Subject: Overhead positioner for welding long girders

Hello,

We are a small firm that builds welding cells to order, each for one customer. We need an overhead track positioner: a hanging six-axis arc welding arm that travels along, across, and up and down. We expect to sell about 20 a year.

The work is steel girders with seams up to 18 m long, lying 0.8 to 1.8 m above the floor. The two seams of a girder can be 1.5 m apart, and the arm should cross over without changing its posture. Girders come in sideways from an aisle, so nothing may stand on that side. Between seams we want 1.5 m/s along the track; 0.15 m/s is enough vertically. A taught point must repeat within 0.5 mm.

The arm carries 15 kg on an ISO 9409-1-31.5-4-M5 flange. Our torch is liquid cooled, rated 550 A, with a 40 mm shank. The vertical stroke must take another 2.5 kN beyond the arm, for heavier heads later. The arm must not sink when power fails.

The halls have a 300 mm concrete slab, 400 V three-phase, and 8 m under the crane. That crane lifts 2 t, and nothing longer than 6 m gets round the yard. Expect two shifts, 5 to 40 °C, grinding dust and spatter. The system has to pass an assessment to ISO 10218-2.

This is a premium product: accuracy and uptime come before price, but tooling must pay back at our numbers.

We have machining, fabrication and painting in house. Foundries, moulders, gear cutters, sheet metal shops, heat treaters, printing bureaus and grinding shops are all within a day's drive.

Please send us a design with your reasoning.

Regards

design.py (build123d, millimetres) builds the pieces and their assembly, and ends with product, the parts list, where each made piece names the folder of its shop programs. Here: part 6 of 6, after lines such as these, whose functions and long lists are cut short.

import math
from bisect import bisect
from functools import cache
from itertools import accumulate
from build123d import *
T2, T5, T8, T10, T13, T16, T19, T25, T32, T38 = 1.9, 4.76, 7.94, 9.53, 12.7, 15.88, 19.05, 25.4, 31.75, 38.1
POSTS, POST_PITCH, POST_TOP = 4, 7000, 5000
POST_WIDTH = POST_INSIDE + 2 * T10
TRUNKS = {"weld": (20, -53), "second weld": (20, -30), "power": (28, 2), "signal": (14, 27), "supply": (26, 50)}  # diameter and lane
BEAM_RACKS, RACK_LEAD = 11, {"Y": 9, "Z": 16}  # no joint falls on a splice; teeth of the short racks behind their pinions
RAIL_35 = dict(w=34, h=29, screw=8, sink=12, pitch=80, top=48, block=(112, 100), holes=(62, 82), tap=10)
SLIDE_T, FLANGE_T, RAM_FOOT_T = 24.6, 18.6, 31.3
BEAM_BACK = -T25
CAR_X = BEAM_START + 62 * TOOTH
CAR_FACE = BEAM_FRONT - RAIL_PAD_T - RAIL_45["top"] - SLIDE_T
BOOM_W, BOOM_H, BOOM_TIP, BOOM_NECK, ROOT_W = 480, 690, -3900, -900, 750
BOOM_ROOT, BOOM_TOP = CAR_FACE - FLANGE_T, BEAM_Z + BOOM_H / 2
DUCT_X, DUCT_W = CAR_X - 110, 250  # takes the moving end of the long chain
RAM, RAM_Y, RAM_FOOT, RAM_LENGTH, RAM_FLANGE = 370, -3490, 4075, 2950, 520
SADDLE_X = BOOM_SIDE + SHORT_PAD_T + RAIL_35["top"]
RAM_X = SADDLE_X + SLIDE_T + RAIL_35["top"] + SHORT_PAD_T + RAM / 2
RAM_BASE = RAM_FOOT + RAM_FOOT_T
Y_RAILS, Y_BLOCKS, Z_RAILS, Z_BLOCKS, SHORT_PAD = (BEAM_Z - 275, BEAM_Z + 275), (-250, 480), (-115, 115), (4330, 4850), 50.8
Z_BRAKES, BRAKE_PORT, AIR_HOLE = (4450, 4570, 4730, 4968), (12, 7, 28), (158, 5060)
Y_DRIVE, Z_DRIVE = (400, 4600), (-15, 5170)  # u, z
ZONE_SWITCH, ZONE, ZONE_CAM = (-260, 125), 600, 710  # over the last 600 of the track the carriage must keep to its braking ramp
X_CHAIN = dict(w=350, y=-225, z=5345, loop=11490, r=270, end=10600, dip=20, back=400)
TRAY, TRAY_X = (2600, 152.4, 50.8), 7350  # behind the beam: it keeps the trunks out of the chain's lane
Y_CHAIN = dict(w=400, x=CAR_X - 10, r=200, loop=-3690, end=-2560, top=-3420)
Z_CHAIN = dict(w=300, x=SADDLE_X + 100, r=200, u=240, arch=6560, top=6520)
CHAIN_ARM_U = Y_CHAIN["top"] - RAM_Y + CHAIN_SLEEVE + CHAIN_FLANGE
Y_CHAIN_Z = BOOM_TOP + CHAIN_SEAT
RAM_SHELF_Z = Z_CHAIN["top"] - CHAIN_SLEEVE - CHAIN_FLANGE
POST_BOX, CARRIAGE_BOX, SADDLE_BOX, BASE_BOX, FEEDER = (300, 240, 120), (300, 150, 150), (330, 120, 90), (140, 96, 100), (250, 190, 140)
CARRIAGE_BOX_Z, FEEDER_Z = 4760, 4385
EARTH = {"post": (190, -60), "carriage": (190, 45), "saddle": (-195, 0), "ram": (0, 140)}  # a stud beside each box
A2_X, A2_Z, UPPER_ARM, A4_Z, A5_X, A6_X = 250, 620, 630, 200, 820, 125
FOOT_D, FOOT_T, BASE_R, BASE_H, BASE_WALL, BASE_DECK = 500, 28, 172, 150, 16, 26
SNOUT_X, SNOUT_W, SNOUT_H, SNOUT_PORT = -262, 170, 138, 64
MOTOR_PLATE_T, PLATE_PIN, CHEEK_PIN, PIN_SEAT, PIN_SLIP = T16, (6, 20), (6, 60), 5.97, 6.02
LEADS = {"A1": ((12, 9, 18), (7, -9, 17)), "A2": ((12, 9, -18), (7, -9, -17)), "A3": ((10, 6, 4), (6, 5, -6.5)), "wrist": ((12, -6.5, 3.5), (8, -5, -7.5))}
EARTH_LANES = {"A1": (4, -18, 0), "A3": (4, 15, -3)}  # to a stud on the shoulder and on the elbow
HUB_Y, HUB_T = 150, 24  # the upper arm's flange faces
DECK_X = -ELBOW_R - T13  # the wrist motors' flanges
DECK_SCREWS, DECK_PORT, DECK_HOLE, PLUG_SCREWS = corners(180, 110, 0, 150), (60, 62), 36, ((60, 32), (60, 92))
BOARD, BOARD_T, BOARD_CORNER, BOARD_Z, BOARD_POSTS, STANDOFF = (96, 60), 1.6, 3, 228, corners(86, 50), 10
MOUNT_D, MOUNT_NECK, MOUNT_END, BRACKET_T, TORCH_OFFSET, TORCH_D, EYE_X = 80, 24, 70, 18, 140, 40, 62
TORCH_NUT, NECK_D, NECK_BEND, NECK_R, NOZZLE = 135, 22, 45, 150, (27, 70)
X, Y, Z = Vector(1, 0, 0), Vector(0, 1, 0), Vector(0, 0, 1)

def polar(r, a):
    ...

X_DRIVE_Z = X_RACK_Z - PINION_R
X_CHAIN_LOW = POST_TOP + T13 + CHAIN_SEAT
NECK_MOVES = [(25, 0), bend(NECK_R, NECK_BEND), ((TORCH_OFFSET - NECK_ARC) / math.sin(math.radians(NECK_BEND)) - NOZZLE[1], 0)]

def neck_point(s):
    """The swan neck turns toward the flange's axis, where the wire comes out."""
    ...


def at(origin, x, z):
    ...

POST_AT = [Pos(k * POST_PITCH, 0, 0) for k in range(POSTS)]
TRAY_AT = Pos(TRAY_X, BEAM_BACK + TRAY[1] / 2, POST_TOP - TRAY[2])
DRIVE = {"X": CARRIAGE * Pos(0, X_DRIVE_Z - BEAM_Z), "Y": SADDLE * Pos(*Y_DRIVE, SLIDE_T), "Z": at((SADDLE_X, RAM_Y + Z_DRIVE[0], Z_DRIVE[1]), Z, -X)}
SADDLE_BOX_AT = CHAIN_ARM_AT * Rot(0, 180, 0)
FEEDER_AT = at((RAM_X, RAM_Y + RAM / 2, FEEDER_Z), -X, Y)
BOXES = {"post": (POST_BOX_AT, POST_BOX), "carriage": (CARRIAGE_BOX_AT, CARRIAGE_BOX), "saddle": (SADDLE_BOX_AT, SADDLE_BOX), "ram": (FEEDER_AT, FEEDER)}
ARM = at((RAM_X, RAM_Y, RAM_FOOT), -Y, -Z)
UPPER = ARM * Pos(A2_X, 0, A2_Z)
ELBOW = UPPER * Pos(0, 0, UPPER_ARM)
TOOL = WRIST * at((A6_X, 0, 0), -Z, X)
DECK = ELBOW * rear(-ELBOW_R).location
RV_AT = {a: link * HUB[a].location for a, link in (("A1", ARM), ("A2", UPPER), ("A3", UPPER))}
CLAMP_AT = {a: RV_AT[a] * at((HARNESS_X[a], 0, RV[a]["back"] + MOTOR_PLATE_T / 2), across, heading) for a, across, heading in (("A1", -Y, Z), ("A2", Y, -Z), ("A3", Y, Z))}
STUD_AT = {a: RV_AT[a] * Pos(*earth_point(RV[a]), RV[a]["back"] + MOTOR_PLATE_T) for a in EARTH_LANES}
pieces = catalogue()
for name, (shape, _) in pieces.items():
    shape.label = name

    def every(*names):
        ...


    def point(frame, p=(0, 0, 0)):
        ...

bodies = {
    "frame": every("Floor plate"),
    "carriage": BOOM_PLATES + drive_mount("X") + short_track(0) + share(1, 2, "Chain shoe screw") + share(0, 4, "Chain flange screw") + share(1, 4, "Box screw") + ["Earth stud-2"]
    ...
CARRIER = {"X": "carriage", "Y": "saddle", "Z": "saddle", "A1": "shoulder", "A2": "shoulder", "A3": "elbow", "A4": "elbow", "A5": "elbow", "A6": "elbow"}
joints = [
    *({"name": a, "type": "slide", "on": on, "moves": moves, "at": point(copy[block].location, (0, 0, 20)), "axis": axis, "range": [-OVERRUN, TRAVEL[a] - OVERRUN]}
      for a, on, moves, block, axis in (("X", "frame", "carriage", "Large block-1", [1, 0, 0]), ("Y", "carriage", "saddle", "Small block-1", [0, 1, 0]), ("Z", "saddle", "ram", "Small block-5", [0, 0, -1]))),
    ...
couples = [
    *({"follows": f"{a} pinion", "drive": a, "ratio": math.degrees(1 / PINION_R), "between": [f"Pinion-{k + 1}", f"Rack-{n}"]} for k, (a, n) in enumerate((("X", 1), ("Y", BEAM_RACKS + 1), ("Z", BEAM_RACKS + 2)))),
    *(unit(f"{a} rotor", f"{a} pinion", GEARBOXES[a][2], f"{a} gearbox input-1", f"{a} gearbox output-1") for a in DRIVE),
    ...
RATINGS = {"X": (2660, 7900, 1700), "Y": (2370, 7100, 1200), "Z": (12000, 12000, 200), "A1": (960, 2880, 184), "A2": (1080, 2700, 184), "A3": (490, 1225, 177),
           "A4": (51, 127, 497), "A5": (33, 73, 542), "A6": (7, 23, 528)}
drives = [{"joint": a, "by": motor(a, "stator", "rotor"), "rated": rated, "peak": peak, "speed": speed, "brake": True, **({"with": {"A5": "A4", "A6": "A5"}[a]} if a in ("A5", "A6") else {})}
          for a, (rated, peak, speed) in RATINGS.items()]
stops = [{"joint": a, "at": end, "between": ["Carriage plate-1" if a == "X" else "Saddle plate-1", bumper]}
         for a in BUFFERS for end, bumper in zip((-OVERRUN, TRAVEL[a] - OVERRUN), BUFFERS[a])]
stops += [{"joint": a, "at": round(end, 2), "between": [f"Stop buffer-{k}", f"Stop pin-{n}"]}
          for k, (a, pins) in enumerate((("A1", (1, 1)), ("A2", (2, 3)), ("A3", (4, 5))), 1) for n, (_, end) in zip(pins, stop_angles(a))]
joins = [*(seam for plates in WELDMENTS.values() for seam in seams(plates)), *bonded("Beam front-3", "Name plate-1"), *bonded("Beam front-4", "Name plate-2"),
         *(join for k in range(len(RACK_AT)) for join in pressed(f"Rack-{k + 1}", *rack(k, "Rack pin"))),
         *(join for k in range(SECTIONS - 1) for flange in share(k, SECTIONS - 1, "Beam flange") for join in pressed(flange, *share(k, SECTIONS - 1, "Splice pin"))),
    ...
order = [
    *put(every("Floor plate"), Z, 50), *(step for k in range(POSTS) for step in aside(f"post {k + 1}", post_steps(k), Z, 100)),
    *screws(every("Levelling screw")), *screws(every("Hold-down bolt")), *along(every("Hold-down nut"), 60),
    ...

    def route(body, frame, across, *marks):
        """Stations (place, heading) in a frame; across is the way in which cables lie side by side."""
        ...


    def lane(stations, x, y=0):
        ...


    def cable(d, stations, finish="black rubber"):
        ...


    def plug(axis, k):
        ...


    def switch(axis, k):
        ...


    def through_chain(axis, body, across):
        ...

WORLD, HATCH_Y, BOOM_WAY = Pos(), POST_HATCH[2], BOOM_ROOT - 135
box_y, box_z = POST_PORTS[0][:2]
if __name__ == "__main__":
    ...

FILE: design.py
    up_the_post = (route("frame", POST_AT[1], Y, ((POST_WIDTH / 2, box_y, box_z), -X), ((150, box_y, box_z), -X), ((0, box_y, box_z + 150), Z), ((0, box_y, POST_TOP - 600), Z), ((0, HATCH_Y, POST_TOP - 20), Z))
                   + route("frame", POST_AT[1], Y, ((0, HATCH_Y, POST_TOP + 40), Z), ((200, HATCH_Y - 60, POST_TOP + 200), (1, -0.4, 0)))
                   + route("frame", TRAY_AT, Y, ((600, 0, 20), X), ((TRAY[0] - 300, 0, 20), X), ((TRAY[0] + 100, 0, TRAY[2] + 18), X))
                   + route("frame", WORLD, Y, ((X_CHAIN["end"] - 310, BEAM_BACK - 45, POST_TOP + 18), (1, -1, 0)), ((X_CHAIN["end"] - 60, X_CHAIN["y"], X_CHAIN_LOW), X)))
    down_the_duct = route("carriage", WORLD, -X, ((DUCT_X, -400, X_CHAIN["z"]), -Y), ((DUCT_X, -640, 5170), (0, -1, -1)), ((DUCT_X, BOOM_WAY, BOOM_TOP), -Z))
    onto_box = route("carriage", WORLD, -X, ((CAR_X - 70, CAR_FACE - 110, CARRIAGE_BOX_Z + CARRIAGE_BOX[1] / 2 - 2), -Z))
    from_box = route("carriage", WORLD, -X, ((Y_CHAIN["x"], CAR_FACE - CARRIAGE_BOX[2], CARRIAGE_BOX_Z), -Y))
    along_boom = (route("carriage", WORLD, -X, ((Y_CHAIN["x"], BOOM_NECK - 200, CARRIAGE_BOX_Z), -Y), ((Y_CHAIN["x"], Y_CHAIN["end"] + 500, CARRIAGE_BOX_Z + 60), -Y),
                        ((Y_CHAIN["x"], Y_CHAIN["end"] + 170, BOOM_TOP), (0, -1, 0.7))) + through_chain("Y", "carriage", Z) + route("saddle", SADDLE_BOX_AT, X, ((0, 0, 0), Z)))
    SADDLE_FRAME, RAM_FRAME, UNDER_SHELF = Pos(SADDLE_X, RAM_Y, 0), Pos(RAM_X, RAM_Y, 0), Z_CHAIN["u"] + 2 * Z_CHAIN["r"]
    LANE_X = Z_CHAIN["x"] - SADDLE_X + 60
    over_saddle = (route("saddle", SADDLE_BOX_AT, X, ((0, 0, SADDLE_BOX[2]), Z))
                   + route("saddle", SADDLE_FRAME, X, ((-80, 400, 5290), (1, 0.6, -0.7)), ((LANE_X, 480, 4960), -Z), ((LANE_X, 560, 4880), Y), ((LANE_X, UNDER_SHELF, 4960), Z))
                   + lane(through_chain("Z", "saddle", Z), 60)
                   + route("ram", SADDLE_FRAME, X, ((LANE_X, Z_CHAIN["u"], RAM_SHELF_Z - 30), -Z)) + route("ram", RAM_FRAME, X, ((0, RAM / 2, RAM_SHELF_Z - 170), (0, -1, -1.4)), ((0, 90, RAM_SHELF_Z - 450), -Z), ((0, 60, FEEDER_Z + 200), -Z)))
    to_feeder = route("ram", RAM_FRAME, X, ((0, RAM / 2, FEEDER_Z), Y))
    to_base = route("ram", RAM_FRAME, X, ((0, 60, RAM_BASE + 200), -Z), ((0, RAM / 2, RAM_BASE + 95), Y), ((0, 320, RAM_BASE), -Z), ((0, 320, RAM_FOOT - SNOUT_H / 2 + BASE_BOX[1] / 2 - 2), -Z))
    trunks = []
    for name, (d, x) in TRUNKS.items():
        first = lane(up_the_post + through_chain("X", "carriage", -Z) + down_the_duct, x)
        if name in ("power", "signal"):
            trunks += [cable(d, first + lane(onto_box, x)), cable(d, lane(from_box + along_boom, x)), cable(0.75 * d, lane(over_saddle + to_base, x))]
        else:
            trunks += [cable(d, first + lane(route("carriage", WORLD, -X, ((DUCT_X + 40, BOOM_NECK + 30, CARRIAGE_BOX_Z + 40), (0.3, -1, -0.3))) + along_boom, x)), cable(d, lane(over_saddle + to_feeder, x))]

    POWER, SIGNAL, EARTH_LEAD = "black rubber", "dark grey rubber", "green rubber"
    BOX_LOW = Y_CHAIN_Z + 2 * Y_CHAIN["r"] - SADDLE_BOX[1] / 2 + 2
    BOX_RIGHT, BOX_U = Y_CHAIN["x"] - SADDLE_X + SADDLE_BOX[0] / 2 - 20, CHAIN_ARM_U + T13 + 45
    under_box = CARRIAGE_BOX_Z - X_DRIVE_Z - CARRIAGE_BOX[1] / 2 + 2
    track_leads = [cable(5, route("carriage", DRIVE["X"], X, ((*ZONE_SWITCH, 45), Z)) + route("carriage", DRIVE["X"], Z, ((-200, under_box + 20, 120), X), ((20 - CARRIAGE_BOX[0] / 2, under_box + 40, 120), X))),
                   cable(8, route("ram", FEEDER_AT, X, ((20, 2 - FEEDER[1] / 2, 110), -Y)) + lane(to_base[-2:], -30), SIGNAL)]
    # One air tube passes the ports of all four rail brakes; its tees stay undrawn
    port_x, port_u = SLIDE_T + RAIL_35["top"] - BRAKE_PORT[2], Z_RAILS[1] + RAIL_35["block"][1] / 2 + BRAKE_PORT[1] + 3
    track_leads.append(cable(6, route("saddle", SADDLE_FRAME, Y, ((BOX_RIGHT, BOX_U - 26, BOX_LOW + 60), X), ((-60, 150, 5240), -Z), ((SLIDE_T / 2, *AIR_HOLE), X),
                                      ((port_x, port_u, 5020), -Z), ((port_x, port_u, Z_BRAKES[0]), -Z)), "black plastic"))
    for k, (d, finish) in enumerate(((13, POWER), (8, SIGNAL))):
        out = 1 - 2 * k
        track_leads += [
            cable(d, route("carriage", DRIVE["X"], X, ((98 + 18 * k, under_box, 110 - 40 * k), -Y), ((98 + 18 * k, 80 - 50 * k, 210), (0, -1, 1))) + plug("X", k), finish),
            cable(d - 2, route("saddle", SADDLE_FRAME, Z, ((BOX_RIGHT, BOX_U + 18 * out, BOX_LOW + 30), X), ((-95, 300 + 18 * out, 5230), (0.1, 1, -1)), ((30, 390 + 14 * out, 5010), (1, 0.5, -1)), ((130, 490, 4780 + 18 * out), (0.7, 0.3, -1)), ((240, 500, Y_DRIVE[1] + 20 + 22 * out), (1, -0.1, -0.5))) + plug("Y", k), finish),
            cable(d - 2, route("saddle", SADDLE_FRAME, Y, ((BOX_RIGHT - 50 - 20 * k, BOX_U, BOX_LOW), -Z), ((BOX_RIGHT - 100, 110, Z_DRIVE[1] + 30 - 22 * out), (-1, -1, -0.7))) + plug("Z", k), finish),
            cable(5, switch("X", k) + route("carriage", DRIVE["X"], Z, ((-out * 200, under_box + 60, 100), X * out), ((-out * (CARRIAGE_BOX[0] / 2 - 20), under_box + 70, 100), X * out))),
            cable(5, switch("Y", k) + route("saddle", SADDLE_FRAME, X + Y, ((90, 330 + 10 * k, 4900), Z), ((-50, 325 + 10 * k, 5260), (-1, -0.2, 1)), ((-100, 230 + 10 * k, BOX_LOW + 80), -Y), ((BOX_RIGHT, BOX_U + 10 * k, BOX_LOW + 80), -X))),
            cable(5, switch("Z", k) + route("saddle", SADDLE_FRAME, X, ((-75 - 8 * k, -30, 5320), -Z), ((-110 - 8 * k, 90, 5220), (-0.5, 1, 0)), ((BOX_RIGHT - 15 - 10 * k, BOX_U + 20, BOX_LOW), Z)))]

    def through_clamp(axis):
        return route(CARRIER[axis], CLAMP_AT[axis], X, ((0, 0, -MOTOR_PLATE_T), Z), ((0, 0, MOTOR_PLATE_T), Z))

    middle = SNOUT_H / 2
    # A slack turn lies in the base, so that a metre of harness takes the twist of axis 1
    slack = (((SNOUT_X, 0, middle), X), ((-200, 0, middle - 5), X), ((-100, -45, 45), (1, -1, 0)), ((0, -105, 40), X), ((105, 0, 40), Y), ((0, 105, 45), -X), ((-105, 50, 60), -Y), ((-62, 0, 70), X))
    through_a1 = [station for mark in slack for station in route("ram", ARM, Z.cross(Vector(mark[1])), mark)] + route("ram", ARM, Y, ((0, 0, BASE_H - 10), Z)) + through_clamp("A1")
    round_a2 = route("shoulder", RV_AT["A2"], Z, ((220, 80, 170), (-1, 0.1, 0.1)), ((60, 98, 195), -X)) + route("shoulder", RV_AT["A2"], X, ((-35, 45, 190), (-0.3, -1, -0.5)))
    through_a2 = (through_clamp("A2")
                  + route("upper arm", UPPER, X, ((0, HUB_Y + 20, 0), Y), ((0, HUB_Y + 62, 45), Z), ((0, HUB_Y + 46, UPPER_ARM / 2), Z), ((0, HUB_Y + 50, UPPER_ARM - 40), Z), ((0, HUB_Y + 10, UPPER_ARM + 4), -Y))
                  + through_clamp("A3"))
    to_deck = route("elbow", ELBOW, Z, ((-45, -35, 52), (-1, -1, 0.2)), ((-100, -DECK_PORT[0], DECK_PORT[1]), -X), ((DECK_X, -DECK_PORT[0], DECK_PORT[1]), -X))
    arm_leads = []
    for k, finish in enumerate((POWER, SIGNAL)):
        ways = {"A1": (through_a1, plug("A1", k)), "A2": (through_a1, route("shoulder", RV_AT["A2"], Z, ((250, 22 - 44 * k, 150), (-1, -0.2, 0.2))) + plug("A2", k)),
                "A3": (through_a1 + round_a2 + through_a2, plug("A3", k)), "wrist": (through_a1 + round_a2 + through_a2 + to_deck, [])}
        arm_leads += [cable(LEADS[to][k][0], lane(harness, *LEADS[to][k][1:]) + tail, finish) for to, (harness, tail) in ways.items()]
    PLUG_TOP, BOARD_TOP = T13 + 26, T13 + STANDOFF + BOARD_T
    deck_leads = [cable(5, route("elbow", DECK, X + Y, ((DECK_PORT[0] - 12, DECK_PORT[1] + 6 * k, PLUG_TOP), Z), ((20, 95, 55 + 7 * k), -X), *marks) + plug(a, 0), POWER)
                  for k, (a, marks) in enumerate((("A4", [((3, 150, 45), Y)]), ("A5", [((-3, 150, 45), Y)]), ("A6", [((-22, 95, 55), (-1, -0.2, -0.3))])))]
    deck_leads += [cable(3.5, route("elbow", DECK, X, ((x, BOARD_Z - 18, BOARD_TOP), Z), *marks) + plug(a, 1), SIGNAL)
                   for a, x, marks in (("A4", 26, []), ("A5", -26, []), ("A6", 0, [((0, 150, 32), -Y), ((-30, 95, 36), (-1, -0.5, 0.2))]))]
    deck_leads.append(cable(5, route("elbow", DECK, X + Y, ((DECK_PORT[0] + 4, DECK_PORT[1] + 14, PLUG_TOP), Z), ((30, 95, 78), -X), ((0, 140, 74), Y), ((0, BOARD_Z + 16, BOARD_TOP), -Z)), SIGNAL))

    # The torch hose hangs in a free loop from the feeder to the torch, and is tied to no link
    hose_way = (route("ram", FEEDER_AT, X, ((60, -FEEDER[1] / 2 - 30, 90), -Y))
                + route("ram", RAM_FRAME, Y, ((-330, 330, RAM_FOOT - 60), (-0.7, -0.1, -1)), ((-480, 20, RAM_FOOT - 900), (0, -1, -0.1)), ((-380, -480, RAM_FOOT - 420), (0.1, -1, 0.2)))
                + route("torch", TOOL * Pos(TORCH_OFFSET, 0, 0), X, ((0, 0, -300), Z), ((0, 0, -141), Z)))
    coil_at = TOOL * at((88, -26, -36), Y, (-1, 0, 1))
    coil = route("torch", coil_at, Z, *(((*polar(10, k * math.pi / 2), 1.25 * k), (*polar(12, (k + 1) * math.pi / 2), 1)) for k in range(33)))
    to_mount = route("torch", TOOL, X + Y + Z, ((TORCH_OFFSET, -32, -30), -Y), ((TORCH_OFFSET - 25, -42, -42), -X)) + coil + route("torch", TOOL, X + Y + Z, ((44, -38, 8), Z), ((36, -36, 38), Z), ((*polar(MOUNT_D / 2, -math.pi / 4), 50), (-1, 1, 0)))
    to_nozzle = [("torch", TOOL * Pos(TORCH_OFFSET, 0, 0) * neck_point(s).location * Pos(0, NECK_D / 2 + 1)) for s in (110, 140, sum(length for length, _ in NECK_MOVES))]
    sense_wire = route("torch", TOOL, Y, ((TORCH_OFFSET - TORCH_D / 2 - 4, 0, EYE_X + BRACKET_T + 10), (-1, 0, 0.3)), ((TORCH_OFFSET - 50, -10, 165), Z)) + to_nozzle  # finds the work by touch
    torch_leads = [cable(26, hose_way), cable(4, lane(hose_way, 0, 15), SIGNAL), cable(4, to_mount, SIGNAL), cable(2, sense_wire, SIGNAL)]
    earth_leads = [cable(d, lane(harness, x, y) + route(CARRIER[a], STUD_AT[a], X, ((0, 0, 26), -Z), ((0, 0, 9), -Z)), EARTH_LEAD)
                   for (a, (d, x, y)), harness in zip(EARTH_LANES.items(), (through_a1, through_a1 + round_a2 + through_a2))]
    for member, ((frame, box), (x, y)) in zip(("frame", "carriage", "saddle", "ram"), zip(BOXES.values(), EARTH.values())):
        wall, out = ((math.copysign(box[0] / 2 - 20, x), y, 45), X * x) if x else ((0, box[1] / 2 - 2, 45), Y)
        earth_leads.append(cable(6, route(member, frame, X + Y, (wall, out), ((x, y, 8), -Z)), EARTH_LEAD))
    cables = trunks + track_leads + arm_leads + deck_leads + torch_leads + earth_leads

    show = [{"move": {"X": 900, "Y": 200, "Z": 800, "A1": 25, "A2": 20, "A3": -5, "A4": 10, "A5": 35, "A6": 30}, "seconds": 1.5}, {"move": {"X": 2600}, "seconds": 1.5, "steady": True},
            {"move": {"Y": 500, "A1": -30, "A2": 5, "A3": 15, "A4": -25, "A5": 50, "A6": -60}, "seconds": 1}, {"move": {"X": 1300}, "seconds": 1, "steady": True},
            {"move": {axis: 0 for axis in RATINGS}, "seconds": 1.5}]

    product = {
        "name": "Overhead robot positioner with welding arm", "yearly": 20,
        "pieces": {name: entry for name, (_, entry) in pieces.items()},
        "bodies": bodies, "joins": joins, "joints": joints, "couples": couples, "stops": stops, "drives": drives,
        "tools": [{"on": "A6 flexspline-1", "at": point(TOOL), "payload_kg": 15}],
        "bends": [[f"Oiler brush-{max(k - BEAM_RACKS, 0) + 1}", c] for k, c in enumerate(every("Rack"), 1)],  # each brush sweeps the racks of its axis
        "cables": cables, "order": order, "show": show,
        "stands": False, "mounted": every("Floor plate", "Hold-down bolt"),
        "carries": [{"on": ["A6 flexspline-1"], "newtons": 150}, {"on": ["Ram foot-1"], "newtons": 2500}],  # with the arm, the stroke's rated 5 kN
        "tolerances": {"together": [["Rack", "Long rack pad"], ["Rack", "Short rack pad"], ["Beam flange", "Beam flange"]]},
        "spec": {"grams": 12_500_000, "volts": 400},
    }
